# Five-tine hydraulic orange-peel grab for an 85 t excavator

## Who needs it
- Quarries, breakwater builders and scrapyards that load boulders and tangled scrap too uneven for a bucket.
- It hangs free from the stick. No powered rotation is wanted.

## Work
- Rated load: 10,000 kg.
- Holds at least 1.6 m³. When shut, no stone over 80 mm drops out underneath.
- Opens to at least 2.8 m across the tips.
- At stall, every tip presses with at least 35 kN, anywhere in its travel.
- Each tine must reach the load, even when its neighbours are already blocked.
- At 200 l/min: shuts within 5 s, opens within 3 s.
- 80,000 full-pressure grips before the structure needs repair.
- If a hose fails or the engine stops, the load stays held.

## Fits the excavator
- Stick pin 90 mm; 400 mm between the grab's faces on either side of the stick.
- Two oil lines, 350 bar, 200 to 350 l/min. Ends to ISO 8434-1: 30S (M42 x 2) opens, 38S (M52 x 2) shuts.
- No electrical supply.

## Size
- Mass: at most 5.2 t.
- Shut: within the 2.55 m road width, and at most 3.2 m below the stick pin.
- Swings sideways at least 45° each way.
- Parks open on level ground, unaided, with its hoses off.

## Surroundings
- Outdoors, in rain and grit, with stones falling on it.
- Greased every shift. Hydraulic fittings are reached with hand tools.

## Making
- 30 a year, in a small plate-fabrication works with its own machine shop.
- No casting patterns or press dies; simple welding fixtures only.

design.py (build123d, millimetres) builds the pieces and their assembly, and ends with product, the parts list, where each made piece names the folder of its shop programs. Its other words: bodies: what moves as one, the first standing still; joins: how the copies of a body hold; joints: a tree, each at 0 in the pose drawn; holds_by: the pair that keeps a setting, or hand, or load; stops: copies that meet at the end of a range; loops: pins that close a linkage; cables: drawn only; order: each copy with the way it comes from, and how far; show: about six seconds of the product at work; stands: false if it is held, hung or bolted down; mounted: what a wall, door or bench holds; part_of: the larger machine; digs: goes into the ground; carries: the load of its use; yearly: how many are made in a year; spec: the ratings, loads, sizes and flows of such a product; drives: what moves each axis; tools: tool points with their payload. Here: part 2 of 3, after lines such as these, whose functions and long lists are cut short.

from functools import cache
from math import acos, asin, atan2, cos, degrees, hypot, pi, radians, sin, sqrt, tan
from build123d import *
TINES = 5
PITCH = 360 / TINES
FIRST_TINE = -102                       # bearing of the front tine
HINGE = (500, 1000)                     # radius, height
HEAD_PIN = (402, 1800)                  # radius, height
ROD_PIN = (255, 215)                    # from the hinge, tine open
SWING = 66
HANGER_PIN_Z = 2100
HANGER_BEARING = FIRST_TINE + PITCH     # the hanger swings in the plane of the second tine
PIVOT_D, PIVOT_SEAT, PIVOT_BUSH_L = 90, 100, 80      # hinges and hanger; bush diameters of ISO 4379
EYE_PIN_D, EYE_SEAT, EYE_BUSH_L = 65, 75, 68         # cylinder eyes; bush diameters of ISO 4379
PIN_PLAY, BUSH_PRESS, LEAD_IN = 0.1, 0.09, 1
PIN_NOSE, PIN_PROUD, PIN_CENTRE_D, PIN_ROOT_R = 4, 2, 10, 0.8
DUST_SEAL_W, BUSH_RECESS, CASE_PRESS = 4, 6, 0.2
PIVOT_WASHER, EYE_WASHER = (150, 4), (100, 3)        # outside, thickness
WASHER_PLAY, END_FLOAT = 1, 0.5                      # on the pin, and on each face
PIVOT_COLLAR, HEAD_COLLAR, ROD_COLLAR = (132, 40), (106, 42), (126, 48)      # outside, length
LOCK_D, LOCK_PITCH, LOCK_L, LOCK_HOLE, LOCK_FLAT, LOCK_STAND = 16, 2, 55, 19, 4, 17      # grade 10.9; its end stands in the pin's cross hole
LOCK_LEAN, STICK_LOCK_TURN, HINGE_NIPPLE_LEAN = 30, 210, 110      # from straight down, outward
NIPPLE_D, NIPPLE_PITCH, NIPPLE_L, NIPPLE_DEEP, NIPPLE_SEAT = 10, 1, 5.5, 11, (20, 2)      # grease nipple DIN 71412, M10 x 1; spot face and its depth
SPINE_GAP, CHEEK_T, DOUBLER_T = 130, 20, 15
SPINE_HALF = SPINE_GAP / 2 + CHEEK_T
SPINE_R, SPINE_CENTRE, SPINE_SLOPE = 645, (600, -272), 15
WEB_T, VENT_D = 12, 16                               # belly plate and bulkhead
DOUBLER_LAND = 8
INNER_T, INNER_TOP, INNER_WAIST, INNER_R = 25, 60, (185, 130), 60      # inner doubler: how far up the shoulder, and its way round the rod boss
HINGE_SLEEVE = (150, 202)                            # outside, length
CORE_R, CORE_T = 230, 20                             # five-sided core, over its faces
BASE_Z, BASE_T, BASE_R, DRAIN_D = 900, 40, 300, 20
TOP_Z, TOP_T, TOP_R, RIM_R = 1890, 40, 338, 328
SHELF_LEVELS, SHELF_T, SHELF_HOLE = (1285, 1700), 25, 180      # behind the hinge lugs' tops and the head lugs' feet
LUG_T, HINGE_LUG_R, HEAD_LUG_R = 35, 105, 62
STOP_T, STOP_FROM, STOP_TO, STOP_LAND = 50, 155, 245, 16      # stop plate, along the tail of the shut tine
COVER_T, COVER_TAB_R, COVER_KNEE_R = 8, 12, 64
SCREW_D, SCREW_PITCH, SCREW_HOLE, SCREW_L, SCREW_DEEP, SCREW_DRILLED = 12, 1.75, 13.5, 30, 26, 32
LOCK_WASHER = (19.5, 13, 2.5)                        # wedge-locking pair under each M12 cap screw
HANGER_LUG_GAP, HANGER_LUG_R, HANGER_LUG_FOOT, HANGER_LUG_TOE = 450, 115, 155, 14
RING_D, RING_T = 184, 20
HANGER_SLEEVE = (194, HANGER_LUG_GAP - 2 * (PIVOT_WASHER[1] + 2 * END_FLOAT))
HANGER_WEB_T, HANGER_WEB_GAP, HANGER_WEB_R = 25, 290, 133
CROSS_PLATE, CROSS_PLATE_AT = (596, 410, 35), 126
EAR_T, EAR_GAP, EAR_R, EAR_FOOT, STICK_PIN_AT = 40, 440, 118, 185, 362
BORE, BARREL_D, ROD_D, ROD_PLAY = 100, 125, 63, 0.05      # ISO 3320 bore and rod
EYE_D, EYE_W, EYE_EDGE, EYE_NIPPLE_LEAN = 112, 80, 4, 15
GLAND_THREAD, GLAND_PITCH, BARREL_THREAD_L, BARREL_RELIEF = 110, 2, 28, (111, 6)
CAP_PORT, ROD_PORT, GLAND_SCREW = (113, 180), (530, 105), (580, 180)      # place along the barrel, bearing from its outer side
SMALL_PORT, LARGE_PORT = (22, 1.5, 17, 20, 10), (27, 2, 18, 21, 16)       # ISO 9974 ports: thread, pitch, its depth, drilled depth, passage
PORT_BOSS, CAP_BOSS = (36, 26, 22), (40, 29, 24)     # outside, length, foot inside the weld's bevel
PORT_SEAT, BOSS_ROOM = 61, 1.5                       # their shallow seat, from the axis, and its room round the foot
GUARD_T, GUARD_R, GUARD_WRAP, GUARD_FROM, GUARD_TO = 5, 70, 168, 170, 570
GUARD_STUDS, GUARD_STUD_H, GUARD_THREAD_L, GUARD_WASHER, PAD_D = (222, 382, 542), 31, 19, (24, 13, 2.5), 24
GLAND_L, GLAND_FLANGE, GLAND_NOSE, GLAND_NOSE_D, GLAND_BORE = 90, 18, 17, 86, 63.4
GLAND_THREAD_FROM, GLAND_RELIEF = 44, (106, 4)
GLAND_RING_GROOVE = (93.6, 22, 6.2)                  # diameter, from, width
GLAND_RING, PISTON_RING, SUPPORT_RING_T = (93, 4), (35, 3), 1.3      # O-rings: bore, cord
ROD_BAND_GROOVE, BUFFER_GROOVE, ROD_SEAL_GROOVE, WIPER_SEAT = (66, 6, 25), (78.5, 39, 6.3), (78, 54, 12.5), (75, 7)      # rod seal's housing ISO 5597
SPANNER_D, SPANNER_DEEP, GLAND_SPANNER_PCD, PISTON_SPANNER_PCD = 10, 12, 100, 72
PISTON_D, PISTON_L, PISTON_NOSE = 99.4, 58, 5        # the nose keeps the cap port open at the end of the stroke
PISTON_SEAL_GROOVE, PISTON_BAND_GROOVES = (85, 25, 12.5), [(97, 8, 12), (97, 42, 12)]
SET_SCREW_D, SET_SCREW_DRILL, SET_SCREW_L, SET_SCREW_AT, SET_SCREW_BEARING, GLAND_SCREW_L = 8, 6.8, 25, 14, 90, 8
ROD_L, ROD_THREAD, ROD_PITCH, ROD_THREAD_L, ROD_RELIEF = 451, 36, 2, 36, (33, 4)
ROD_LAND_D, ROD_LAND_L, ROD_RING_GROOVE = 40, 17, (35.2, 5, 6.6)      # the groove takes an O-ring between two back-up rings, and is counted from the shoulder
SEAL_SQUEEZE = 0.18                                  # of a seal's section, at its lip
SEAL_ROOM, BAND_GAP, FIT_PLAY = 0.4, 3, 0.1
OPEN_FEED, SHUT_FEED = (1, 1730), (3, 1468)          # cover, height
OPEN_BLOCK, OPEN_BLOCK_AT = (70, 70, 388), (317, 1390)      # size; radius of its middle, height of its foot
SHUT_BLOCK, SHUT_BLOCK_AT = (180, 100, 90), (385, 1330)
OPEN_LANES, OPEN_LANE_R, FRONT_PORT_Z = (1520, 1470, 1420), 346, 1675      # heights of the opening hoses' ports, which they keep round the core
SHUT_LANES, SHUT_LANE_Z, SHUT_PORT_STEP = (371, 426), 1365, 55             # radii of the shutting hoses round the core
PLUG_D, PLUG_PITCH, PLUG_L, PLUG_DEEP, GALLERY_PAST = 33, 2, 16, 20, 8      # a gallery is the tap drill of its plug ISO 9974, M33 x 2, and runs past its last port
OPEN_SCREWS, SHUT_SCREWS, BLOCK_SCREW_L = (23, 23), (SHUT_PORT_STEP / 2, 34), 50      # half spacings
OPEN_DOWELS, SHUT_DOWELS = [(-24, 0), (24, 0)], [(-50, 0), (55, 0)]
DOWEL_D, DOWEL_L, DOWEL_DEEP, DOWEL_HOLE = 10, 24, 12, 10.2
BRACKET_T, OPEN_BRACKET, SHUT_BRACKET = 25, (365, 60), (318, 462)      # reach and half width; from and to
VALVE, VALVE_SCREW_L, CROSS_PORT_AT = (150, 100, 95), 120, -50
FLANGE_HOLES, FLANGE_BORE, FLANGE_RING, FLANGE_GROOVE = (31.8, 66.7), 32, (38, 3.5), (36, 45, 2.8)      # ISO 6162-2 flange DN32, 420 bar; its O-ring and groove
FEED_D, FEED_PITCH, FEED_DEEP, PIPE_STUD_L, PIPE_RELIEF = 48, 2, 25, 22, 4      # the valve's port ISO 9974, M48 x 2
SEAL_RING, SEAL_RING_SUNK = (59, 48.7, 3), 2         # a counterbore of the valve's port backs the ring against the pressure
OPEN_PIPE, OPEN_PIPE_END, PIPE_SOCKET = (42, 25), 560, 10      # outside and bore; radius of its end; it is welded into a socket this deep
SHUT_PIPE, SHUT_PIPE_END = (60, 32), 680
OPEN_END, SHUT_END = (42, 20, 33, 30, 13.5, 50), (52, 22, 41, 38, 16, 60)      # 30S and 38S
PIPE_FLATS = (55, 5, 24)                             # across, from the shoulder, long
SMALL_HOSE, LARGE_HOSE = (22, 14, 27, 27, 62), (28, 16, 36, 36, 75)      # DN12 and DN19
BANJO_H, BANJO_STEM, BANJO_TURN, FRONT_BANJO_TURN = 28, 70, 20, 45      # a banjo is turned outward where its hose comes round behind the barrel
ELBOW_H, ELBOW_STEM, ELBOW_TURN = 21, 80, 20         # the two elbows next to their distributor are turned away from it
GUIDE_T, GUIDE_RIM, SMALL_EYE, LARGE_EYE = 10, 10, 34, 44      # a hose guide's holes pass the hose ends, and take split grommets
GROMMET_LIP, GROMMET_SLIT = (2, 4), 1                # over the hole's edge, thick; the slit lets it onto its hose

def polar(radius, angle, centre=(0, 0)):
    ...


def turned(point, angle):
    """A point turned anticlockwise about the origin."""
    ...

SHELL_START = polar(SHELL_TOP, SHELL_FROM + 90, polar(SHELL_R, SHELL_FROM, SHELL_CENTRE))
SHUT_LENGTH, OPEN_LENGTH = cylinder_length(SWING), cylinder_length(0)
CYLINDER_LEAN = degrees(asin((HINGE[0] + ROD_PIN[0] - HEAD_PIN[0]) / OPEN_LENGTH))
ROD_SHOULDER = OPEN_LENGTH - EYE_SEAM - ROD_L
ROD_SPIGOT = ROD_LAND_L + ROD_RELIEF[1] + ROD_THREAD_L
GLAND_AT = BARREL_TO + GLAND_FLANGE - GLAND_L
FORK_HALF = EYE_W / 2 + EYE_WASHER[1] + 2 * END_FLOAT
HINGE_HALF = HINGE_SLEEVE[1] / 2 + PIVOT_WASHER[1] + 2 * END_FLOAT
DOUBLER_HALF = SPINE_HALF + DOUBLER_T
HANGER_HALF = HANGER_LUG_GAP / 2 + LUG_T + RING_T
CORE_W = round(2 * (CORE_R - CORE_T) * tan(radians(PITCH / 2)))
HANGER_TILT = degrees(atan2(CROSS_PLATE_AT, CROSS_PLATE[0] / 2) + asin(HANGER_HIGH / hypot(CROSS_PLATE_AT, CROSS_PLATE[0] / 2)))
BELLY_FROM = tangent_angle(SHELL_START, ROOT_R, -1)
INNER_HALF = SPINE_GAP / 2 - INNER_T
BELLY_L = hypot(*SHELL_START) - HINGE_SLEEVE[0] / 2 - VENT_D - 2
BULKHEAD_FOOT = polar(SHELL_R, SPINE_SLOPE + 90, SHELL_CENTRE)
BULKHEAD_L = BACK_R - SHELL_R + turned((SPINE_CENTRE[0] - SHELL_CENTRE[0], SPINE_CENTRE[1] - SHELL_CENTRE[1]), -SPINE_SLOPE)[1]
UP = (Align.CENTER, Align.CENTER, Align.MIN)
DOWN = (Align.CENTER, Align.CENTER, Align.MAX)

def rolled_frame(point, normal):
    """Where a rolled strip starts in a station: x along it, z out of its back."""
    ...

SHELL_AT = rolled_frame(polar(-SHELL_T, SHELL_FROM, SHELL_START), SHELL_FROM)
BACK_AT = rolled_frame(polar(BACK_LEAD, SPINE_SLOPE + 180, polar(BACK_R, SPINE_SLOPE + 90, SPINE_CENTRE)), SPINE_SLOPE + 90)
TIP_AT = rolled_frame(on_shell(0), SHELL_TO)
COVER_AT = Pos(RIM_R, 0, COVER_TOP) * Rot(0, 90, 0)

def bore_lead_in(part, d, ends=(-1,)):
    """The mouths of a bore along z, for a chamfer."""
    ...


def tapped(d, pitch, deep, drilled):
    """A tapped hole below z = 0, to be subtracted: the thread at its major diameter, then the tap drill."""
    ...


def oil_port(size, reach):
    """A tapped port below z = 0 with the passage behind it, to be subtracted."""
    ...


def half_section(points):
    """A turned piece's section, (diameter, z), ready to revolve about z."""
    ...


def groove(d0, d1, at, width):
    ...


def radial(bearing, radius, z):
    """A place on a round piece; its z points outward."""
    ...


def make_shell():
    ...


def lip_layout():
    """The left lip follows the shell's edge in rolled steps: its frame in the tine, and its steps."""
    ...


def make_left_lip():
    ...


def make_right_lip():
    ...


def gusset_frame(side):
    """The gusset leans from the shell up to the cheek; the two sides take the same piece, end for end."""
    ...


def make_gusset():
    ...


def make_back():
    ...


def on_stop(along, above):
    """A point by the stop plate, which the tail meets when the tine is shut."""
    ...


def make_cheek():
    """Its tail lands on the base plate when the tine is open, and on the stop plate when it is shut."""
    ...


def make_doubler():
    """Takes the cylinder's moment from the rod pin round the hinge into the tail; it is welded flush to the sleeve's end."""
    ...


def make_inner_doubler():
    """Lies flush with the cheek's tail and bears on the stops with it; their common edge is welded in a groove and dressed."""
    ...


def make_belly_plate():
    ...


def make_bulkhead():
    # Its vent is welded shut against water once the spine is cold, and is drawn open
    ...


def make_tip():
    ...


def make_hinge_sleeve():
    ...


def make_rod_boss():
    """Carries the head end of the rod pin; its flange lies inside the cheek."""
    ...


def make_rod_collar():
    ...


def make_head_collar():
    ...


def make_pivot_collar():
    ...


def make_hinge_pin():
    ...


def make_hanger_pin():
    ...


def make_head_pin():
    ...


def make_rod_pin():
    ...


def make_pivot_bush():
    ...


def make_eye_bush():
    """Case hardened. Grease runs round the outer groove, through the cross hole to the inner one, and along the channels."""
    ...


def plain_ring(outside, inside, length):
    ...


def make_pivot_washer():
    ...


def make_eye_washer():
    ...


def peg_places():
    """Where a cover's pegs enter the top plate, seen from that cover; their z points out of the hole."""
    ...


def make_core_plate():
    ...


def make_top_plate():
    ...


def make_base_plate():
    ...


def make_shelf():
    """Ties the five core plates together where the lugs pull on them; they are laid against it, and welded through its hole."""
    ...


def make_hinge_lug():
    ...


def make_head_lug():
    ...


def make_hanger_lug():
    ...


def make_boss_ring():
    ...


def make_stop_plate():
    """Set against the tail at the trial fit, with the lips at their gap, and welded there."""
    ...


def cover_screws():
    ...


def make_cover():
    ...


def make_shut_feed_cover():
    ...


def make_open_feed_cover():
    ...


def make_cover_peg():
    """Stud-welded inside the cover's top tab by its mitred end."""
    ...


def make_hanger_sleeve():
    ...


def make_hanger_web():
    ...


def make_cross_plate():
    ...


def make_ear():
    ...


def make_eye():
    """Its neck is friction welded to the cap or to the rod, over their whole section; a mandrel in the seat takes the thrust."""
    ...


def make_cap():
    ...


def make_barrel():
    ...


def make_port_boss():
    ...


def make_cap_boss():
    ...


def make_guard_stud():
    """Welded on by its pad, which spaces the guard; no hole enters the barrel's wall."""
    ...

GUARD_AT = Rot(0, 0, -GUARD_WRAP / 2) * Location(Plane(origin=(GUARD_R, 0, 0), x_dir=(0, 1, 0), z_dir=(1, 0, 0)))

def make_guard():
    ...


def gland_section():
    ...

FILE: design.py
def make_gland():
    with BuildPart() as gland:
        revolve(half_section(gland_section()), Axis.Z)
        revolve(groove(GLAND_RELIEF[0], BARREL_D, GLAND_L - GLAND_FLANGE - GLAND_RELIEF[1], GLAND_RELIEF[1]), Axis.Z, mode=Mode.SUBTRACT)
        revolve(groove(GLAND_RING_GROOVE[0], BARREL_D, *GLAND_RING_GROOVE[1:]), Axis.Z, mode=Mode.SUBTRACT)
        for seat in (ROD_BAND_GROOVE, BUFFER_GROOVE, ROD_SEAL_GROOVE):
            revolve(groove(0, *seat), Axis.Z, mode=Mode.SUBTRACT)
        with Locations((0, 0, GLAND_L)), PolarLocations(GLAND_SPANNER_PCD / 2, 4):
            Cylinder(SPANNER_D / 2, SPANNER_DEEP, align=DOWN, mode=Mode.SUBTRACT)
    return gland.part


def make_piston():
    with BuildPart() as piston:
        Cylinder(PISTON_D / 2, PISTON_L, align=UP)
        Hole(ROD_THREAD / 2)
        with Locations((0, 0, PISTON_L)):
            Cylinder(ROD_LAND_D / 2, ROD_LAND_L + LEAD_IN, align=DOWN, mode=Mode.SUBTRACT)
        chamfer(bore_lead_in(piston, PISTON_D) + bore_lead_in(piston, ROD_LAND_D), LEAD_IN)
        chamfer(bore_lead_in(piston, PISTON_D, (0,)), PISTON_NOSE)
        for d, at, width in (PISTON_SEAL_GROOVE, *PISTON_BAND_GROOVES):
            revolve(groove(d, BARREL_D, at, width), Axis.Z, mode=Mode.SUBTRACT)
        with PolarLocations(PISTON_SPANNER_PCD / 2, 2):
            Cylinder(SPANNER_D / 2, SPANNER_DEEP, align=UP, mode=Mode.SUBTRACT)
        with Locations(radial(SET_SCREW_BEARING, 0, SET_SCREW_AT)):
            Cylinder(SET_SCREW_D / 2, PISTON_D, align=UP, mode=Mode.SUBTRACT)
    return piston.part


def rod_section():
    """From the piston's shoulder at z = 0 to the end that is welded to the eye."""
    rod, land = ROD_D - ROD_PLAY, ROD_LAND_D - FIT_PLAY
    return [(0, -ROD_SPIGOT), (ROD_THREAD - 4, -ROD_SPIGOT), (ROD_THREAD, 2 - ROD_SPIGOT), (ROD_THREAD, -ROD_LAND_L), (land - 2, -ROD_LAND_L), (land, 2 - ROD_LAND_L), (land, 0),
            (rod - 2, 0), (rod, 3), (rod, ROD_L), (0, ROD_L)]


def make_rod():
    with BuildPart() as rod:
        revolve(half_section(rod_section()), Axis.Z)
        revolve(groove(ROD_RELIEF[0], ROD_D, -ROD_LAND_L - ROD_RELIEF[1], ROD_RELIEF[1]), Axis.Z, mode=Mode.SUBTRACT)
        revolve(groove(ROD_RING_GROOVE[0], ROD_D, -sum(ROD_RING_GROOVE[1:]), ROD_RING_GROOVE[2]), Axis.Z, mode=Mode.SUBTRACT)
        with Locations((0, 0, -ROD_SPIGOT)):
            Cone(PIN_CENTRE_D / 2, 0, PIN_CENTRE_D / 2 / tan(radians(30)), align=UP, mode=Mode.SUBTRACT)
    return rod.part


# ---------------------------------------------------------------- hydraulics
def side_port(block, side, x, z):
    """A port in a distributor's side, from the middle of its foot."""
    return Pos(x, side * block[1] / 2, z) * Rot(-90 * side, 0, 0)


def corners_of(x, y):
    return [(u * x, v * y) for u in (-1, 1) for v in (-1, 1)]


def underneath(points):
    return [Pos(x, y) * Rot(180, 0, 0) for x, y in points]


# Side ports, by the tine that each serves; the opening distributor's last one is for the cross line to the holding valve.
OPEN_PORTS = {k: side_port(OPEN_BLOCK, side, 0, OPEN_LANES[lane] - OPEN_BLOCK_AT[1]) for k, side, lane in ((0, -1, 0), (4, -1, 1), (3, -1, 2), (2, 1, 0), ("cross", 1, 1))}
SHUT_PORTS = {k: side_port(SHUT_BLOCK, side, step * SHUT_PORT_STEP, SHUT_LANE_Z - SHUT_BLOCK_AT[1]) for k, side, step in ((0, 1, -1), (1, -1, 0), (2, -1, 1), (3, 1, 1), (4, 1, 0))}
FRONT_PORT, PIPE_SEAT = (radial(0, OPEN_BLOCK[0] / 2, z - OPEN_BLOCK_AT[1]) for z in (FRONT_PORT_Z, OPEN_FEED[1]))
OPEN_GALLERY = (Pos(0, 0, OPEN_BLOCK[2]), OPEN_BLOCK_AT[1] + OPEN_BLOCK[2] - OPEN_LANES[-1] + GALLERY_PAST)      # mouth, depth
SHUT_GALLERY = (radial(0, SHUT_BLOCK[0] / 2, SHUT_LANE_Z - SHUT_BLOCK_AT[1]), SHUT_BLOCK[0] / 2 + SHUT_PORT_STEP + 2 * GALLERY_PAST)
VALVE_SCREWS = corners_of(FLANGE_HOLES[0] / 2, FLANGE_HOLES[1] / 2)
RISER_L = SHUT_BLOCK_AT[1] + SHUT_BLOCK[2] - SHUT_LANE_Z


def distributor(size, gallery, ports, port_size, screws, dowels):
    """A block with one plugged gallery and its ports; it stands on two dowels, and is screwed from below."""
    with BuildPart() as block:
        Box(*size, align=UP)
        with Locations(gallery[0]):
            add(tapped(PLUG_D, PLUG_PITCH, PLUG_DEEP, gallery[1]), mode=Mode.SUBTRACT)
        with Locations(*ports):
            add(oil_port(port_size, size[1] / 2), mode=Mode.SUBTRACT)
        with Locations(*underneath(corners_of(*screws))):
            add(tapped(SCREW_D, SCREW_PITCH, SCREW_DEEP, SCREW_DRILLED), mode=Mode.SUBTRACT)
        with Locations(*dowels):
            Cylinder(DOWEL_D / 2, DOWEL_DEEP, align=UP, mode=Mode.SUBTRACT)
    return block.part


def make_open_distributor():
    with BuildPart() as block:
        add(distributor(OPEN_BLOCK, OPEN_GALLERY, [*OPEN_PORTS.values(), FRONT_PORT], SMALL_PORT, OPEN_SCREWS, OPEN_DOWELS))
        with Locations(PIPE_SEAT):
            Cylinder(OPEN_PIPE[0] / 2 + FIT_PLAY, PIPE_SOCKET, align=DOWN, mode=Mode.SUBTRACT)
            Cylinder(OPEN_PIPE[1] / 2, OPEN_BLOCK[0] / 2, align=DOWN, mode=Mode.SUBTRACT)
    return block.part


def make_shut_distributor():
    """The holding valve is flanged onto its top."""
    with BuildPart() as block:
        add(distributor(SHUT_BLOCK, SHUT_GALLERY, SHUT_PORTS.values(), LARGE_PORT, SHUT_SCREWS, SHUT_DOWELS))
        with Locations((0, 0, SHUT_BLOCK[2])):
            Cylinder(FLANGE_BORE / 2, RISER_L, align=DOWN, mode=Mode.SUBTRACT)
            with Locations(*VALVE_SCREWS):
                add(tapped(SCREW_D, SCREW_PITCH, SCREW_DEEP, SCREW_DRILLED), mode=Mode.SUBTRACT)
    return block.part


def beside_core(y, x=CORE_R):
    """A point of the station to the left of a cover, seen from that cover."""
    return turned((x, -y), PITCH / 2)


def bracket_outline(left, middle):
    """Symmetric about x, and counted from the middle of its distributor."""
    points = [(x - middle, y) for x, y in left]
    with BuildSketch() as outline:
        Polygon(*points, *[(x, -y) for x, y in points[::-1]], align=None)
    return outline.sketch


@cache
def open_bracket_outline():
    """Notched to lie on both faces of the core's corner, clear of its weld."""
    (reach, half), edge = OPEN_BRACKET, beside_core(CORE_W / 2)
    toe, clear = (edge[0] - (half - edge[1]) * tan(radians(PITCH / 2)), half), (edge[0] + DOUBLER_LAND, edge[1] / 2)
    return bracket_outline([(reach, OPEN_BLOCK[1] / 2), toe, edge, clear], OPEN_BLOCK_AT[0])


@cache
def shut_bracket_outline():
    """A wedge between the hinge lugs of two tines."""
    lug = beside_core(HINGE_HALF + LUG_T)
    return bracket_outline([(x, lug[1] + (x - lug[0]) * tan(radians(PITCH / 2))) for x in SHUT_BRACKET[::-1]], SHUT_BLOCK_AT[0])


def bracket(outline, screws, dowels):
    with BuildPart() as plate:
        extrude(outline, BRACKET_T, dir=(0, 0, 1))
        with Locations(*corners_of(*screws)):
            Hole(SCREW_HOLE / 2)
        with Locations(*dowels):
            Hole(DOWEL_HOLE / 2)
    return plate.part


def make_open_bracket():
    return bracket(open_bracket_outline(), OPEN_SCREWS, OPEN_DOWELS)


def make_shut_bracket():
    return bracket(shut_bracket_outline(), SHUT_SCREWS, SHUT_DOWELS)


# The holes of a hose guide, radius and height: three for opening hoses, then two for shutting hoses.
GUIDE_EYES = [*[(OPEN_LANE_R, z, SMALL_EYE) for z in OPEN_LANES], *[(radius, SHUT_LANE_Z, LARGE_EYE) for radius in SHUT_LANES]]


def make_hose_guide():
    """Stands on the core behind each cylinder, and keeps the hoses that pass there apart."""
    small, large = SMALL_EYE / 2 + GUIDE_RIM, LARGE_EYE / 2 + GUIDE_RIM
    top, out, step, foot = OPEN_LANES[0] + small, OPEN_LANE_R + small, SHUT_LANE_Z + large, SHUT_LANE_Z - large
    with BuildPart() as guide:
        with BuildSketch():
            with BuildLine():
                FilletPolyline((CORE_R, foot), (SHUT_LANES[1] + large, foot), (SHUT_LANES[1] + large, step), (out, step), (out, top), (CORE_R, top), radius=[small, small, GUIDE_RIM, small])
                Line((CORE_R, top), (CORE_R, foot))
            make_face()
            for x, z, d in GUIDE_EYES:
                with Locations((x, z)):
                    Circle(d / 2, mode=Mode.SUBTRACT)
        extrude(amount=GUIDE_T)
    return guide.part


OPEN_PIPE_L = OPEN_PIPE_END - OPEN_BLOCK_AT[0] - OPEN_BLOCK[0] / 2 + PIPE_SOCKET
SHUT_PIPE_L = SHUT_PIPE_END - SHUT_BLOCK_AT[0] - VALVE[0] / 2 + SEAL_RING_SUNK - SEAL_RING[2]
PIPE_FLATS_AT = SHUT_PIPE_L - SHUT_END[1] - PIPE_RELIEF - PIPE_FLATS[1] - PIPE_FLATS[2] / 2


def pipe_mouth(end, length, bore):
    """The cone and tube seat in a feed pipe's end."""
    mouth, seat, deep = end[2:5]
    return [(mouth, length), (seat, length - (mouth - seat) / 2 / tan(radians(12))), (seat, length - deep), (bore, length - deep)]


def feed_pipe(size, end, length):
    (outside, bore), (thread_d, thread_l) = size, end[:2]
    shoulder = length - thread_l - PIPE_RELIEF
    with BuildPart() as pipe:
        revolve(half_section([(bore, 0), (outside, 0), (outside, shoulder), (thread_d - 3, shoulder), (thread_d - 3, length - thread_l), (thread_d, length - thread_l),
                              (thread_d, length - 1.5), (thread_d - 3, length), *pipe_mouth(end, length, bore)]), Axis.Z)
    return pipe.part


def make_open_feed_pipe():
    return feed_pipe(OPEN_PIPE, OPEN_END, OPEN_PIPE_L)


def make_shut_feed_pipe():
    """The larger one: it takes the cap ends' oil back when the tines open."""
    with BuildPart() as pipe:
        add(feed_pipe(SHUT_PIPE, SHUT_END, SHUT_PIPE_L))
        revolve(half_section([(SHUT_PIPE[1], 0), (SHUT_PIPE[1], -PIPE_STUD_L), (FEED_D - 3, -PIPE_STUD_L), (FEED_D, 1.5 - PIPE_STUD_L), (FEED_D, 0)]), Axis.Z)
        revolve(groove(FEED_D - 3, SHUT_PIPE[0], -SEAL_RING[2] - PIPE_RELIEF, PIPE_RELIEF), Axis.Z, mode=Mode.SUBTRACT)
        with Locations(*[radial(bearing, PIPE_FLATS[0] / 2, PIPE_FLATS_AT) for bearing in (0, 180)]):
            Box(PIPE_FLATS[2], SHUT_PIPE[0], SHUT_PIPE[0], align=UP, mode=Mode.SUBTRACT)
    return pipe.part


# ---------------------------------------------------------------- bought parts, to their catalogue sizes
def hexagon(across, at, high):
    return Pos(0, 0, at) * Face(Wire.make_polygon([polar(across / sqrt(3), 60 * n) for n in range(6)])), high, (0, 0, 1)


def cap_screw(length):
    """ISO 4762, M12."""
    with BuildPart() as screw:
        Cylinder(9, 12, align=UP)
        chamfer(bore_lead_in(screw, 18), 1)
        Cylinder(SCREW_D / 2, length, align=DOWN)
        extrude(*hexagon(10, 6, 6), mode=Mode.SUBTRACT)
    return screw.part


def make_screw():
    return cap_screw(SCREW_L)


def make_block_screw():
    return cap_screw(BLOCK_SCREW_L)


def make_valve_screw():
    return cap_screw(VALVE_SCREW_L)


def make_dowel():
    with BuildPart() as dowel:
        Cylinder(DOWEL_D / 2, DOWEL_L, align=UP)
        chamfer(dowel.edges().filter_by(GeomType.CIRCLE), LEAD_IN)
    return dowel.part


def make_lock_washer():
    return plain_ring(*LOCK_WASHER)


def make_guard_washer():
    return plain_ring(*GUARD_WASHER)


def hex_screw(d, length, across, high):
    with BuildPart() as screw:
        extrude(*hexagon(across, 0, high))
        Cylinder(d / 2, length, align=DOWN)
    return screw.part


def hex_nut(d, across, high):
    with BuildPart() as nut:
        extrude(*hexagon(across, 0, high))
        Hole(d / 2)
    return nut.part


def make_guard_nut():
    """With its nylon insert."""
    with BuildPart() as nut:
        extrude(*hexagon(18, 0, 10.8))
        Cylinder(8.4, 14.4, align=UP)
        Hole(SCREW_D / 2)
    return nut.part


def make_lock_screw():
    return hex_screw(LOCK_D, LOCK_L, 24, 10)


def make_lock_nut():
    return hex_nut(LOCK_D, 24, 14.8)


def set_screw(length):
    with BuildPart() as screw:
        Cylinder(SET_SCREW_D / 2, length, align=DOWN)
        extrude(*hexagon(4, -3, 3), mode=Mode.SUBTRACT)
    return screw.part


def make_piston_screw():
    return set_screw(SET_SCREW_L)


def make_gland_screw():
    return set_screw(GLAND_SCREW_L)


def make_gallery_plug():
    """Its seal is captive under the head."""
    with BuildPart() as plug:
        Cylinder(20, 6.5, align=UP)
        Cylinder(PLUG_D / 2, PLUG_L, align=DOWN)
        extrude(*hexagon(17, -3.5, 10), mode=Mode.SUBTRACT)
    return plug.part


def make_nipple():
    with BuildPart() as nipple:
        revolve(half_section([(2.5, -NIPPLE_L), (NIPPLE_D, -NIPPLE_L), (NIPPLE_D, 0), (8, 0), (8, 4), (5, 6), (5, 7), (6.5, 8.5), (6.5, 9.5), (4, 11), (2.5, 11)]), Axis.Z)
        extrude(*hexagon(11, 0, 4))
    return nipple.part


def lip_seal(outside, shaft, width):
    """A U-ring, open toward z = 0, with its lip drawn as it stands before the shaft goes in."""
    section = outside - shaft
    lip = shaft - SEAL_SQUEEZE * section
    with BuildPart() as seal:
        revolve(half_section([(outside + CASE_PRESS, 0), (outside + CASE_PRESS, width), (shaft + 0.2, width), (shaft + 0.2, 0.6 * width), (lip, 0.4 * width), (lip, 0),
                              (shaft + 0.3 * section, 0), (shaft + 0.5 * section, 0.5 * width), (shaft + 0.7 * section, 0)]), Axis.Z)
    return seal.part


def make_pivot_seal():
    return lip_seal(PIVOT_SEAT, PIVOT_D, DUST_SEAL_W)


def make_eye_seal():
    return lip_seal(EYE_SEAT, EYE_PIN_D, DUST_SEAL_W)


def make_wiper():
    return lip_seal(WIPER_SEAT[0], ROD_D, WIPER_SEAT[1])


def make_rod_seal():
    return lip_seal(ROD_SEAL_GROOVE[0], ROD_D, ROD_SEAL_GROOVE[2] - SEAL_ROOM)


def make_buffer_seal():
    return lip_seal(BUFFER_GROOVE[0], ROD_D, BUFFER_GROOVE[2] - SEAL_ROOM)


def guide_band(outside, inside, width):
    with BuildPart() as band:
        Cylinder(outside / 2, width, align=UP)
        Hole(inside / 2)
        Box(outside, BAND_GAP, width, align=(Align.MIN, Align.CENTER, Align.MIN), mode=Mode.SUBTRACT)
    return band.part


def make_rod_band():
    return guide_band(ROD_BAND_GROOVE[0], ROD_D, ROD_BAND_GROOVE[2] - SEAL_ROOM)


def make_piston_band():
    return guide_band(BORE - FIT_PLAY, PISTON_BAND_GROOVES[0][0], PISTON_BAND_GROOVES[0][2] - SEAL_ROOM)


def make_piston_seal():
    d, width = PISTON_SEAL_GROOVE[0], PISTON_SEAL_GROOVE[2] - SEAL_ROOM
    crown = BORE + SEAL_SQUEEZE * (BORE - d)
    with BuildPart() as seal:
        revolve(half_section([(d, 0), (BORE, 0), (crown, 0.15 * width), (crown, 0.85 * width), (BORE, width), (d, width)]), Axis.Z)
    return seal.part


def o_ring(bore, cord):
    with BuildPart() as seal:
        Torus((bore + cord) / 2, cord / 2)
    return seal.part


def make_gland_ring():
    return o_ring(*GLAND_RING)


def make_support_ring():
    return plain_ring(BORE - FIT_PLAY, GLAND_RING_GROOVE[0], SUPPORT_RING_T)


def make_piston_ring():
    return o_ring(*PISTON_RING)


def make_piston_support_ring():
    return plain_ring(ROD_LAND_D - FIT_PLAY / 2, ROD_RING_GROOVE[0], SUPPORT_RING_T)


def make_flange_ring():
    return o_ring(*FLANGE_RING)


def make_seal_ring():
    return plain_ring(*SEAL_RING)


def hose_end(hose, size):
    """Stud, union nut and crimped ferrule."""
    _, stud, across, ferrule, length = hose
    with BuildPart() as end:
        revolve(half_section([(0, -stud), (size[0], -stud), (size[0], 0), (across, 0), (across, 3), (size[0], 3), (size[0], 32), (ferrule, 32), (ferrule, length), (0, length)]), Axis.Z)
        extrude(*hexagon(across, 3, 9))
        extrude(*hexagon(across, 15, 15))
        Hole(size[-1] / 2)
    return end.part


def make_hose_end():
    return hose_end(SMALL_HOSE, SMALL_PORT)


def make_large_hose_end():
    return hose_end(LARGE_HOSE, LARGE_PORT)


def make_banjo():
    """Hollow screw, eye and crimped ferrule of a DN12 hose, which leaves along x."""
    _, stud, across, ferrule, _ = SMALL_HOSE
    with BuildPart() as banjo:
        Cylinder(16, BANJO_H, align=UP)
        Cylinder(SMALL_PORT[0] / 2, stud, align=DOWN)
        extrude(*hexagon(across, BANJO_H, 10))
        with Locations(radial(0, 0, BANJO_H / 2)):
            Cylinder(9, BANJO_STEM, align=UP)
        with Locations(radial(0, BANJO_STEM, BANJO_H / 2)):
            Cylinder(ferrule / 2, 34, align=DOWN)
            Cylinder(SMALL_PORT[-1] / 2, BANJO_STEM, align=DOWN, mode=Mode.SUBTRACT)
        with Locations((0, 0, -stud)):
            Cylinder(SMALL_PORT[-1] / 2, stud + BANJO_H - 6, align=UP, mode=Mode.SUBTRACT)
    return banjo.part


def make_elbow():
    """Adjustable stud elbow, union nut and crimped ferrule of a DN19 hose, which leaves along x."""
    (_, stud, across, ferrule, _), d, bore = LARGE_HOSE, LARGE_PORT[0], LARGE_PORT[-1]
    with BuildPart() as elbow:
        Cylinder(d / 2, stud, align=DOWN)
        extrude(*hexagon(32, 0, 6))
        Cylinder(15, ELBOW_H + 14, align=UP)
        with Locations(radial(0, 0, ELBOW_H)):
            Cylinder(13, ELBOW_STEM, align=UP)
        with BuildSketch(Plane(radial(0, 24, ELBOW_H))):
            RegularPolygon(across / 2, 6, major_radius=False, rotation=30)
        extrude(amount=15)
        with Locations(radial(0, ELBOW_STEM, ELBOW_H)):
            Cylinder(ferrule / 2, 38, align=DOWN)
            Cylinder(bore / 2, ELBOW_STEM, align=DOWN, mode=Mode.SUBTRACT)
        with Locations((0, 0, -stud)):
            Cylinder(bore / 2 + 0.25, stud + ELBOW_H + bore / 2 + 1, align=UP, mode=Mode.SUBTRACT)
    return elbow.part


def grommet(hole, hose):
    (lip, thick), half = GROMMET_LIP, GUIDE_T / 2
    rim = [(hose, half + thick), (hole + 2 * lip, half + thick), (hole + 2 * lip, half), (hole, half)]
    with BuildPart() as ring:
        revolve(half_section([*rim, *[(d, -z) for d, z in rim[::-1]]]), Axis.Z)
        Box(hole, GROMMET_SLIT, hole, align=(Align.MIN, Align.CENTER, Align.CENTER), mode=Mode.SUBTRACT)
    return ring.part


def make_grommet():
    return grommet(SMALL_EYE, SMALL_HOSE[0] + 1)


def make_large_grommet():
    return grommet(LARGE_EYE, LARGE_HOSE[0] + 1)


def pipe_cap(end):
    thread_d, thread_l, across = end[0], end[1], end[-1]
    with BuildPart() as cap:
        extrude(*hexagon(across, -thread_l + 2, thread_l + 2))
        Cylinder(thread_d / 2, 10, align=UP)
        Cylinder(thread_d / 2, thread_l, align=DOWN, mode=Mode.SUBTRACT)
    return cap.part


def make_open_pipe_cap():
    return pipe_cap(OPEN_END)


def make_shut_pipe_cap():
    return pipe_cap(SHUT_END)


VALVE_FEED = radial(0, VALVE[0] / 2 - SEAL_RING_SUNK, SHUT_FEED[1] - SHUT_BLOCK_AT[1] - SHUT_BLOCK[2])
CROSS_PORT = Pos(CROSS_PORT_AT, 0, VALVE[2])


def make_holding_valve():
    """A valve maker's block, drawn with its check open: feed at the front, load in the flange face, cross line on top, two reliefs in the side."""
    with BuildPart() as valve:
        Box(*VALVE, align=UP)
        with BuildSketch(*[Plane(side_port(VALVE, 1, side * VALVE[0] / 3, 2 * VALVE[2] / 3)) for side in (-1, 1)]):
            RegularPolygon(16, 6, major_radius=False)
        extrude(amount=30)
        with Locations(*VALVE_SCREWS):
            Hole(SCREW_HOLE / 2)
        revolve(groove(*FLANGE_GROOVE[:2], 0, FLANGE_GROOVE[2]), Axis.Z, mode=Mode.SUBTRACT)
        Cylinder(FLANGE_BORE / 2, VALVE_FEED.position.Z + FLANGE_BORE / 2 + 2, align=UP, mode=Mode.SUBTRACT)
        with Locations(VALVE_FEED):
            Cylinder(SEAL_RING[0] / 2 + FIT_PLAY, SEAL_RING_SUNK, align=UP, mode=Mode.SUBTRACT)
            add(oil_port((FEED_D, FEED_PITCH, FEED_DEEP, FEED_DEEP + 3, FLANGE_BORE - 1), VALVE[0] / 2), mode=Mode.SUBTRACT)
        with Locations(CROSS_PORT):
            add(oil_port(SMALL_PORT, VALVE[2] / 3), mode=Mode.SUBTRACT)
    return valve.part


# ---------------------------------------------------------------- places
SIDES = (-1, 1)
STATIONS = [Rot(0, 0, FIRST_TINE + PITCH * k) for k in range(TINES)]
BODY = STATIONS[0]
COVERS = [station * Rot(0, 0, -PITCH / 2) for station in STATIONS]
HINGES = [station * Pos(HINGE[0], 0, HINGE[1]) for station in STATIONS]
HEADS = [station * Pos(HEAD_PIN[0], 0, HEAD_PIN[1]) for station in STATIONS]
ROD_PINS = [hinge * Pos(ROD_PIN[0], 0, ROD_PIN[1]) for hinge in HINGES]
CYLINDERS = [head * Rot(0, -CYLINDER_LEAN, 0) * Rot(180, 0, 0) for head in HEADS]      # z along the rod, x outward
GLANDS = [cylinder * Pos(0, 0, GLAND_AT) for cylinder in CYLINDERS]
PISTONS = [cylinder * Pos(0, 0, ROD_SHOULDER - PISTON_L) for cylinder in CYLINDERS]
HANGER_AXIS = Rot(0, 0, HANGER_BEARING) * Pos(0, 0, HANGER_PIN_Z)
HANGER = HANGER_AXIS * Rot(0, -HANGER_TILT, 0)
STICK_AXIS = HANGER * Pos(0, 0, STICK_PIN_AT) * Rot(0, 0, 90)
OPEN_AT, SHUT_AT = (COVERS[k] * Pos(x, 0, z) for (k, _), (x, z) in ((OPEN_FEED, OPEN_BLOCK_AT), (SHUT_FEED, SHUT_BLOCK_AT)))
VALVE_AT = SHUT_AT * Pos(0, 0, SHUT_BLOCK[2])


def upright(side, near, thickness):
    """A plate drawn in x and z, on one side of the middle plane and so far from it."""
    return Pos(0, near + thickness if side > 0 else -near, 0) * Rot(90, 0, 0)


def on_pin(y, side=1, lean=LOCK_LEAN):
    """A round piece on a pin along y, pointing to that side; its x leans outward from straight down."""
    return Pos(0, side * y, 0) * Rot(0, 90 - lean, 0) * Rot(-90 * side, 0, 0)


def guide_eye(k, hole, turn):
    """A hole of the hose guide at station k; its z points round the core, the way that the hose runs."""
    return STATIONS[k] * Pos(GUIDE_EYES[hole][0], 0, GUIDE_EYES[hole][1]) * Rot(-90 * turn, 0, 0)


# Each pin: its axis, the half width at its head, and its collar's outside and length.
LOCKS = [*[(hinge, HINGE_HALF + LUG_T, PIVOT_COLLAR) for hinge in HINGES], (HANGER_AXIS * Rot(0, -90, 0), HANGER_HALF, PIVOT_COLLAR), (STICK_AXIS * Rot(0, STICK_LOCK_TURN, 0), HANGER_HALF, PIVOT_COLLAR),
         *[(head, FORK_HALF + LUG_T, HEAD_COLLAR) for head in HEADS], *[(rod_pin, DOUBLER_HALF, ROD_COLLAR) for rod_pin in ROD_PINS]]
COLLARS = [axis * on_pin(half) for axis, half, _ in LOCKS]
PINS = [axis * on_pin(-half) for axis, half, _ in LOCKS]
LOCK_SEATS = [place * radial(0, size[0] / 2 - LOCK_FLAT, size[1] / 2) for place, (_, _, size) in zip(COLLARS, LOCKS)]
SLEEVES = [*[(hinge * on_pin(-HINGE_SLEEVE[1] / 2, lean=HINGE_NIPPLE_LEAN), HINGE_SLEEVE) for hinge in HINGES], (HANGER * on_pin(-HANGER_SLEEVE[1] / 2, lean=-90), HANGER_SLEEVE)]
SLEEVE_MOUTHS = [mouth for place, (_, length) in SLEEVES for mouth in (place, place * Pos(0, 0, length) * Rot(180, 0, 0))]
EYES = [*[cylinder * Rot(0, -90, 0) * Rot(-90, 0, 0) * Pos(0, 0, -EYE_W / 2) for cylinder in CYLINDERS],
        *[cylinder * Pos(0, 0, OPEN_LENGTH) * Rot(0, 90, 0) * Rot(90, 0, 0) * Pos(0, 0, -EYE_W / 2) for cylinder in CYLINDERS]]
EYE_MOUTHS = [mouth for eye in EYES for mouth in (eye, eye * Pos(0, 0, EYE_W) * Rot(180, 0, 0))]
NIPPLES = [*[place * radial(0, d / 2 - NIPPLE_SEAT[1], length / 2) for place, (d, length) in SLEEVES],
           *[eye * radial(90 + EYE_NIPPLE_LEAN, EYE_D / 2 - NIPPLE_SEAT[1], EYE_W / 2) for eye in EYES]]
CAP_PORTS, ROD_PORTS = ([cylinder * radial(bearing, PORT_SEAT, at) for cylinder in CYLINDERS] for at, bearing in (CAP_PORT, ROD_PORT))
PADS = [cylinder * radial(0, BARREL_D / 2, at) for cylinder in CYLINDERS for at in GUARD_STUDS]
GUARD_SEATS = [pad * Pos(0, 0, GUARD_R + GUARD_T - BARREL_D / 2) for pad in PADS]
# Each hose's way round the core: 1 anticlockwise or -1 clockwise, and the guides that it passes, as station and hole.
OPEN_WAYS = {0: (-1, [(0, 0)]), 1: (1, []), 2: (1, [(1, 0)]), 3: (-1, [(0, 2), (4, 1), (3, 0)]), 4: (-1, [(0, 1), (4, 0)]), "cross": (1, [(1, 1), (2, 0)])}
SHUT_WAYS = {0: (1, [(3, 3), (4, 3)]), 1: (-1, [(2, 4)]), 2: (-1, []), 3: (1, []), 4: (1, [(3, 4)])}
HOSE_ENDS = [OPEN_AT * place for place in OPEN_PORTS.values()]
LARGE_HOSE_ENDS = [SHUT_AT * place for place in SHUT_PORTS.values()]
BANJOS = [*[port * Pos(0, 0, PORT_BOSS[1]) * Rot(0, 0, min(OPEN_WAYS[k][0], 0) * BANJO_TURN) for k, port in enumerate(ROD_PORTS)],
          OPEN_AT * FRONT_PORT * Rot(0, 0, FRONT_BANJO_TURN), VALVE_AT * CROSS_PORT * Rot(0, 0, -90)]
ELBOWS = [port * Pos(0, 0, CAP_BOSS[1]) * Rot(0, 0, 180 + ELBOW_TURN * {SHUT_FEED[0] - 1: 1, SHUT_FEED[0]: -1}.get(k, 0)) for k, port in enumerate(CAP_PORTS)]

FEEDS = [OPEN_AT * PIPE_SEAT * Pos(0, 0, -PIPE_SOCKET), VALVE_AT * VALVE_FEED * Pos(0, 0, SEAL_RING[2])]
FEED_MOUTHS = [feed * Pos(0, 0, length) for feed, length in zip(FEEDS, (OPEN_PIPE_L, SHUT_PIPE_L))]
PLUGS = [OPEN_AT * OPEN_GALLERY[0], SHUT_AT * SHUT_GALLERY[0]]
DOWELS = [at * Pos(x, y, DOWEL_DEEP - DOWEL_L) for at, points in ((OPEN_AT, OPEN_DOWELS), (SHUT_AT, SHUT_DOWELS)) for x, y in points]
GROMMETS, LARGE_GROMMETS = ([guide_eye(*eye, turn) for turn, eyes in ways.values() for eye in eyes] for ways in (OPEN_WAYS, SHUT_WAYS))
PEGS = [c * place for c in COVERS for place in peg_places()]
COVER_SEATS = [c * COVER_AT * Pos(x, y, COVER_T) for c in COVERS for x, y in cover_screws()]
BLOCK_SEATS = [at * Pos(0, 0, -BRACKET_T) * place for at, screws in ((OPEN_AT, OPEN_SCREWS), (SHUT_AT, SHUT_SCREWS)) for place in underneath(corners_of(*screws))]
VALVE_SEATS = [VALVE_AT * Pos(x, y, VALVE[2]) for x, y in VALVE_SCREWS]
GLAND_SCREWS = [cylinder * radial(GLAND_SCREW[1], GLAND_THREAD / 2 + GLAND_SCREW_L, GLAND_SCREW[0]) for cylinder in CYLINDERS]
BELLY_AT = rolled_frame(polar(2, BELLY_FROM + 270, SHELL_START), BELLY_FROM + 180) * Pos(-BELLY_L, 0, DOUBLER_LAND)
BULKHEAD_AT = rolled_frame(BULKHEAD_FOOT, SPINE_SLOPE + 90) * Pos(WEB_T / 2, 0, BULKHEAD_L / 2) * Rot(0, -90, 0)
LIP_AT = lip_layout()[0]
RIGHT_LIP_AT = Location(Plane(*(Vector(v.X, -v.Y, v.Z) for v in (LIP_AT.position, LIP_AT.x_axis.direction, LIP_AT.z_axis.direction))))


def copies(make, places):
    piece = make()
    return [place * piece for place in places]


if __name__ == "__main__":
    assembly = Compound(children=[
        BODY * Pos(0, 0, BASE_Z) * make_base_plate(),  # Base plate-1
        *copies(make_core_plate, [s * Pos(CORE_R - CORE_T, 0, BASE_Z + BASE_T) * Rot(0, 0, 90) * Rot(90, 0, 0) for s in STATIONS]),  # Core plate
        *copies(make_shelf, [BODY * Pos(0, 0, z) for z in SHELF_LEVELS]),  # Shelf
        BODY * Pos(0, 0, TOP_Z) * make_top_plate(),  # Top plate-1
        *copies(make_hinge_lug, [h * upright(side, HINGE_HALF, LUG_T) for h in HINGES for side in SIDES]),  # Hinge lug
        *copies(make_stop_plate, [h * rolled_frame(on_stop(STOP_TO, 0), SPINE_SLOPE + 90 - SWING) for h in HINGES]),  # Stop plate
        *copies(make_head_lug, [h * upright(side, FORK_HALF, LUG_T) for h in HEADS for side in SIDES]),  # Head lug
        *copies(make_hanger_lug, [HANGER_AXIS * upright(side, HANGER_LUG_GAP / 2, LUG_T) for side in SIDES]),  # Hanger lug
        *copies(make_boss_ring, [*[axis * on_pin(HANGER_HALF - RING_T, side) for axis in (HANGER_AXIS, STICK_AXIS) for side in SIDES], *[STICK_AXIS * on_pin(-EAR_GAP / 2, -side) for side in SIDES]]),  # Boss ring
        *copies(make_pivot_collar, COLLARS[:TINES + 2]),  # Pivot collar
        *copies(make_head_collar, COLLARS[TINES + 2:-TINES]),  # Head collar
        *copies(make_cover, [c * COVER_AT for k, c in enumerate(COVERS) if k not in (SHUT_FEED[0], OPEN_FEED[0])]),  # Cover
        COVERS[SHUT_FEED[0]] * COVER_AT * make_shut_feed_cover(),  # Shut feed cover-1
        COVERS[OPEN_FEED[0]] * COVER_AT * make_open_feed_cover(),  # Open feed cover-1
        *copies(make_cover_peg, PEGS),  # Cover peg
        *copies(make_lock_washer, COVER_SEATS + BLOCK_SEATS + VALVE_SEATS),  # Lock washer
        *copies(make_screw, [seat * Pos(0, 0, LOCK_WASHER[2]) for seat in COVER_SEATS]),  # Cover screw
        *copies(make_hinge_sleeve, [place for place, _ in SLEEVES[:TINES]]),  # Hinge sleeve
        *copies(make_cheek, [h * upright(side, SPINE_GAP / 2, CHEEK_T) for h in HINGES for side in SIDES]),  # Cheek
        *copies(make_doubler, [h * upright(side, SPINE_HALF, DOUBLER_T) for h in HINGES for side in SIDES]),  # Doubler
        *copies(make_inner_doubler, [h * upright(side, INNER_HALF, INNER_T) for h in HINGES for side in SIDES]),  # Inner doubler
        *copies(make_rod_boss, [p * on_pin(FORK_HALF, -1) for p in ROD_PINS]),  # Rod boss
        *copies(make_rod_collar, COLLARS[-TINES:]),  # Rod collar
        *copies(make_back, [h * BACK_AT for h in HINGES]),  # Back
        *copies(make_belly_plate, [h * BELLY_AT for h in HINGES]),  # Belly plate
        *copies(make_bulkhead, [h * BULKHEAD_AT for h in HINGES]),  # Bulkhead
        *copies(make_shell, [h * SHELL_AT for h in HINGES]),  # Shell
        *copies(make_left_lip, [h * LIP_AT for h in HINGES]),  # Left lip
        *copies(make_right_lip, [h * RIGHT_LIP_AT for h in HINGES]),  # Right lip
        *copies(make_gusset, [h * gusset_frame(side) for h in HINGES for side in SIDES]),  # Gusset
        *copies(make_tip, [h * TIP_AT for h in HINGES]),  # Tip
        SLEEVES[-1][0] * make_hanger_sleeve(),  # Hanger sleeve-1
        *copies(make_hanger_web, [HANGER * upright(side, HANGER_WEB_GAP / 2, HANGER_WEB_T) for side in SIDES]),  # Hanger web
        HANGER * Pos(0, 0, CROSS_PLATE_AT) * make_cross_plate(),  # Cross plate-1
        *copies(make_ear, [STICK_AXIS * upright(side, EAR_GAP / 2, EAR_T) for side in SIDES]),  # Ear
        *copies(make_hinge_pin, PINS[:TINES]),  # Hinge pin
        *copies(make_hanger_pin, PINS[TINES:TINES + 2]),  # Hanger pin
        *copies(make_head_pin, PINS[TINES + 2:-TINES]),  # Head pin
        *copies(make_rod_pin, PINS[-TINES:]),  # Rod pin
        *copies(make_lock_screw, [seat * Pos(0, 0, LOCK_STAND) for seat in LOCK_SEATS]),  # Lock screw
        *copies(make_lock_nut, LOCK_SEATS),  # Lock nut
        *copies(make_pivot_bush, [mouth * Pos(0, 0, BUSH_RECESS) for mouth in SLEEVE_MOUTHS]),  # Pivot bush
        *copies(make_pivot_seal, [mouth * Pos(0, 0, BUSH_RECESS - DUST_SEAL_W) for mouth in SLEEVE_MOUTHS]),  # Pivot seal
        *copies(make_pivot_washer, [mouth * Pos(0, 0, -END_FLOAT - PIVOT_WASHER[1]) for mouth in SLEEVE_MOUTHS]),  # Pivot washer
        *copies(make_eye, EYES),  # Eye
        *copies(make_eye_bush, [eye * Pos(0, 0, BUSH_RECESS) * Rot(0, 0, 90 + EYE_NIPPLE_LEAN) for eye in EYES]),  # Eye bush
        *copies(make_eye_seal, [mouth * Pos(0, 0, BUSH_RECESS - DUST_SEAL_W) for mouth in EYE_MOUTHS]),  # Eye seal
        *copies(make_eye_washer, [mouth * Pos(0, 0, -END_FLOAT - EYE_WASHER[1]) for mouth in EYE_MOUTHS]),  # Eye washer
        *copies(make_nipple, NIPPLES),  # Grease nipple
        *copies(make_barrel, CYLINDERS),  # Barrel
        *copies(make_cap, CYLINDERS),  # Cap
        *copies(make_cap_boss, CAP_PORTS),  # Cap boss
        *copies(make_port_boss, ROD_PORTS),  # Port boss
        *copies(make_guard_stud, PADS),  # Guard stud
        *copies(make_guard, [c * GUARD_AT for c in CYLINDERS]),  # Guard
        *copies(make_guard_washer, GUARD_SEATS),  # Guard washer
        *copies(make_guard_nut, [seat * Pos(0, 0, GUARD_WASHER[2]) for seat in GUARD_SEATS]),  # Guard nut
        *copies(make_gland, GLANDS),  # Gland
        *copies(make_gland_screw, GLAND_SCREWS),  # Gland set screw
        *copies(make_gland_ring, [g * Pos(0, 0, GLAND_RING_GROOVE[1] + (GLAND_RING_GROOVE[2] - SUPPORT_RING_T) / 2) for g in GLANDS]),  # Gland O-ring
        *copies(make_support_ring, [g * Pos(0, 0, sum(GLAND_RING_GROOVE[1:]) - SUPPORT_RING_T) for g in GLANDS]),  # Support ring
        *copies(make_rod_band, [g * Pos(0, 0, ROD_BAND_GROOVE[1] + SEAL_ROOM / 2) for g in GLANDS]),  # Rod guide band
        *copies(make_buffer_seal, [g * Pos(0, 0, BUFFER_GROOVE[1] + SEAL_ROOM / 2) for g in GLANDS]),  # Buffer seal
        *copies(make_rod_seal, [g * Pos(0, 0, ROD_SEAL_GROOVE[1] + SEAL_ROOM / 2) for g in GLANDS]),  # Rod seal
        *copies(make_wiper, [g * Pos(0, 0, GLAND_L) * Rot(180, 0, 0) for g in GLANDS]),  # Wiper
        *copies(make_rod, [c * Pos(0, 0, ROD_SHOULDER) for c in CYLINDERS]),  # Rod
        *copies(make_piston, PISTONS),  # Piston
        *copies(make_piston_ring, [p * Pos(0, 0, PISTON_L - ROD_RING_GROOVE[1] - ROD_RING_GROOVE[2] / 2) for p in PISTONS]),  # Piston O-ring
        *copies(make_piston_support_ring, [p * Pos(0, 0, PISTON_L - ROD_RING_GROOVE[1] - z) for p in PISTONS for z in (SUPPORT_RING_T, ROD_RING_GROOVE[2])]),  # Piston support ring
        *copies(make_piston_seal, [p * Pos(0, 0, PISTON_SEAL_GROOVE[1] + SEAL_ROOM / 2) for p in PISTONS]),  # Piston seal
        *copies(make_piston_band, [p * Pos(0, 0, at + SEAL_ROOM / 2) for p in PISTONS for _, at, _ in PISTON_BAND_GROOVES]),  # Piston guide band
        *copies(make_piston_screw, [p * radial(SET_SCREW_BEARING, ROD_THREAD / 2 + SET_SCREW_L, SET_SCREW_AT) for p in PISTONS]),  # Piston set screw
        OPEN_AT * Pos(0, 0, -BRACKET_T) * make_open_bracket(),  # Open bracket-1
        SHUT_AT * Pos(0, 0, -BRACKET_T) * make_shut_bracket(),  # Shut bracket-1
        OPEN_AT * make_open_distributor(),  # Open distributor-1
        SHUT_AT * make_shut_distributor(),  # Shut distributor-1
        *copies(make_dowel, DOWELS),  # Dowel
        *copies(make_block_screw, [seat * Pos(0, 0, LOCK_WASHER[2]) for seat in BLOCK_SEATS]),  # Block screw
        *copies(make_gallery_plug, PLUGS),  # Gallery plug
        VALVE_AT * make_holding_valve(),  # Holding valve-1
        VALVE_AT * Pos(0, 0, FLANGE_GROOVE[2] / 2) * make_flange_ring(),  # Flange O-ring-1
        *copies(make_valve_screw, [seat * Pos(0, 0, LOCK_WASHER[2]) for seat in VALVE_SEATS]),  # Valve screw
        VALVE_AT * VALVE_FEED * make_seal_ring(),  # Seal ring-1
        FEEDS[0] * make_open_feed_pipe(),  # Open feed pipe-1
        FEEDS[1] * make_shut_feed_pipe(),  # Shut feed pipe-1
        FEED_MOUTHS[0] * make_open_pipe_cap(),  # Open pipe cap-1
        FEED_MOUTHS[1] * make_shut_pipe_cap(),  # Shut pipe cap-1
        *copies(make_hose_end, HOSE_ENDS),  # Hose end
        *copies(make_large_hose_end, LARGE_HOSE_ENDS),  # Large hose end
        *copies(make_banjo, BANJOS),  # Banjo
        *copies(make_elbow, ELBOWS),  # Elbow
        *copies(make_hose_guide, [s * upright(1, -GUIDE_T / 2, GUIDE_T) for s in STATIONS]),  # Hose guide
        *copies(make_grommet, GROMMETS),  # Grommet
        *copies(make_large_grommet, LARGE_GROMMETS),  # Large grommet
    ])


# ---------------------------------------------------------------- product
RED, BRIGHT, ZINC, BLACK = "#c2401c paint", "bright steel", "zinc steel", "blackened steel"
S235, S355, C45 = "mild steel S235", "structural steel S355", "steel C45"
WEAR = "wear steel 450 HB"
CHROME_MOLY = "alloy steel 42CrMo4"                  # bar that is bought quenched and tempered, yield 650 MPa
BRONZE, CASE_STEEL = "phosphor bronze", "case-hardening steel 16MnCr5"
BAR, FLOW, RATED_LOAD = 350, 200, 10000             # the carrier's supply in bar and l/min; kg in the shells
PUSH = BAR / 10 * pi * BORE**2 / 4
GRIP_TORQUE = 50e6                                   # N mm at each hinge, at the least
ROD_SPEED = FLOW * 1e6 / 60 / (TINES * pi * BORE**2 / 4)
ALL = range(TINES)


def made(name, material=S355, finish=RED, **more):
    return {name: {"folder": name.lower().replace(" ", "_"), "material": material, "finish": finish, **more}}


def bought(name, sold_as, **more):
    return {name: {"bought": sold_as, **more}}


def seal(name, sold_as, material="TPU", finish="#1f5fa8 plastic"):
    return bought(name, sold_as, material=material, finish=finish)


def thread(male, d, pitch, start, end):
    return {"male": male, "d": d, "pitch": pitch, "from": [0, 0, start], "to": [0, 0, end]}


def fitting(name, sold_as, d, pitch, stud):
    return bought(name, sold_as, material="steel", finish=ZINC, threads=[thread(True, d, pitch, 0, -stud)])


def lock_thread(size, bore):
    return [{"male": False, "d": LOCK_D, "pitch": LOCK_PITCH, "from": [size[0] / 2 - LOCK_FLAT, 0, size[1] / 2], "to": [bore / 2, 0, size[1] / 2]}]


def of(name, k, each=1, after=0):
    """The copies of a piece at station k."""
    return [f"{name}-{after + each * k + n + 1}" for n in range(each)]


def one(name, k, after=0):
    return of(name, k, 1, after)[0]


def every(name, count, after=0):
    return of(name, 0, count, after)


def spot(place, point=(0, 0, 0)):
    return list((place * Pos(*point)).position)


def way(place, direction=(0, 0, 1)):
    return list((place * Pos(*direction)).position - place.position)


def put(names, place=Location(), direction=(0, 0, 1), travel=100, **more):
    return {"put": [names] if isinstance(names, str) else names, "from": way(place, direction), "travel": travel, **more}


def sprung_in(name):
    return {"put": [name], "in_place": "opened"}


def welds(names, *others):
    return [[a, b, "weld"] for a in names for group in others for b in group]


def paired(names, others, join="weld"):
    return [[a, b, join] for a, b in zip(names, others)]


def cover_name(k):
    plain = [n for n in ALL if n not in (SHUT_FEED[0], OPEN_FEED[0])]
    return {SHUT_FEED[0]: "Shut feed cover-1", OPEN_FEED[0]: "Open feed cover-1"}.get(k) or one("Cover", plain.index(k))


# Numbers of the pins, in the order of LOCKS, and of the eyes.
HANGER_LOCK, STICK_LOCK, HEAD_LOCKS, ROD_LOCKS, ROD_EYES = TINES, TINES + 1, TINES + 2, 2 * TINES + 2, TINES


def lock(n):
    return [one("Lock screw", n), one("Lock nut", n)]


def sleeve_parts(n):
    return [*of("Pivot bush", n, 2), *of("Pivot seal", n, 2), one("Grease nipple", n)]


def eye_parts(n):
    return [one("Eye", n), one("Eye bush", n), *of("Eye seal", n, 2), one("Grease nipple", n, TINES + 1)]


def tine_parts(k):
    singles = ["Hinge sleeve", "Rod boss", "Rod collar", "Back", "Belly plate", "Bulkhead", "Shell", "Left lip", "Right lip", "Tip", "Rod pin"]
    return [*(one(name, k) for name in singles), *(c for name in ("Cheek", "Doubler", "Inner doubler", "Gusset") for c in of(name, k, 2)),
            *sleeve_parts(k), *lock(ROD_LOCKS + k), *of("Eye washer", ROD_EYES + k, 2)]


def barrel_parts(k):
    singles = ["Barrel", "Cap", "Cap boss", "Port boss", "Guard", "Gland", "Gland set screw", "Gland O-ring", "Support ring", "Rod guide band", "Buffer seal", "Rod seal", "Wiper", "Banjo", "Elbow"]
    return [*(one(name, k) for name in singles), *(c for name in ("Guard stud", "Guard washer", "Guard nut") for c in of(name, k, 3)), *eye_parts(k)]


def rod_parts(k):
    return [*(one(name, k) for name in ("Rod", "Piston", "Piston O-ring", "Piston seal", "Piston set screw")), *of("Piston guide band", k, 2), *of("Piston support ring", k, 2), *eye_parts(ROD_EYES + k)]


HANGER_PARTS = ["Hanger sleeve-1", *every("Hanger web", 2), "Cross plate-1", *every("Ear", 2), *every("Boss ring", 4, 2), one("Pivot collar", STICK_LOCK), "Hanger pin-2",
                *lock(STICK_LOCK), *sleeve_parts(TINES)]


def sleeve_joins(n, tube):
    return [[part, tube, "press"] for part in sleeve_parts(n)[:-1]]


def eye_joins(n):
    return [[part, one("Eye", n), "press"] for part in eye_parts(n)[1:-1]]


def station_joins(k):
    """Bushes and cased seals are pressed in. MAG welds: 14 mm fillets on hanger lugs, stops, sleeves, shelves and inside the cheeks on rod boss and rod collar, 8 mm elsewhere, collars on lugs on the outside only."""
    # Hinge and head lugs are welded right through in their K grooves, under 10 mm fillets that run round their ends and are ground smooth there; the core's corners are filled flush.
    # The beads are not drawn, and their grooves stand open
    # The eyes are friction welded, tempered at the seam and trimmed of their flash; eye, rod and cap are drawn and cut without the length that burns off
    core, cheeks, doublers, shell, barrel = of("Core plate", k), of("Cheek", k, 2), of("Doubler", k, 2), of("Shell", k), of("Barrel", k)
    hinge_lugs, head_lugs, bosses = of("Hinge lug", k, 2), of("Head lug", k, 2), [one("Rod boss", k), one("Rod collar", k)]
    inner = of("Inner doubler", k, 2)
    return [*welds(core, ["Base plate-1", "Top plate-1"], every("Shelf", 2), of("Core plate", (k + 1) % TINES), hinge_lugs, head_lugs, of("Hose guide", k)),
            *welds(hinge_lugs, ["Base plate-1"], of("Stop plate", k)), *welds(head_lugs, ["Top plate-1"]),
            *welds(hinge_lugs[1:], of("Pivot collar", k)), *welds(head_lugs[1:], of("Head collar", k)),
            *welds(cheeks, of("Hinge sleeve", k), of("Back", k), of("Bulkhead", k), shell, of("Tip", k)),
            *paired(cheeks, inner), *welds(inner, of("Hinge sleeve", k), of("Belly plate", k)), *welds(doublers, of("Hinge sleeve", k)), *welds([cover_name(k)], of("Cover peg", k, 2)),
            *paired(cheeks, doublers), *paired(doublers, bosses), *paired(cheeks, bosses), *paired(cheeks, of("Gusset", k, 2)),
            *welds(shell, of("Left lip", k), of("Right lip", k), of("Gusset", k, 2), of("Tip", k)), *welds(of("Back", k), of("Tip", k), of("Bulkhead", k)),
            *welds(barrel, of("Cap", k), of("Cap boss", k), of("Port boss", k), of("Guard stud", k, 3)), *welds(of("Cap", k), of("Eye", k)), *welds(of("Rod", k), of("Eye", ROD_EYES + k)),
            [one("Wiper", k), one("Gland", k), "press"], *sleeve_joins(k, one("Hinge sleeve", k)), *eye_joins(k), *eye_joins(ROD_EYES + k)]


HANGER_JOINS = [*welds(every("Hanger lug", 2), ["Top plate-1"]), *paired(every("Boss ring", 6), [*every("Hanger lug", 2), *every("Ear", 2) * 2]),
                *paired(every("Pivot collar", 2, TINES), ["Boss ring-2", "Boss ring-4"]), *welds(every("Hanger web", 2), ["Hanger sleeve-1", "Cross plate-1"]),
                *welds(every("Ear", 2), ["Cross plate-1"]), *sleeve_joins(TINES, "Hanger sleeve-1")]
BLOCKS = ["Open distributor-1", "Shut distributor-1"]
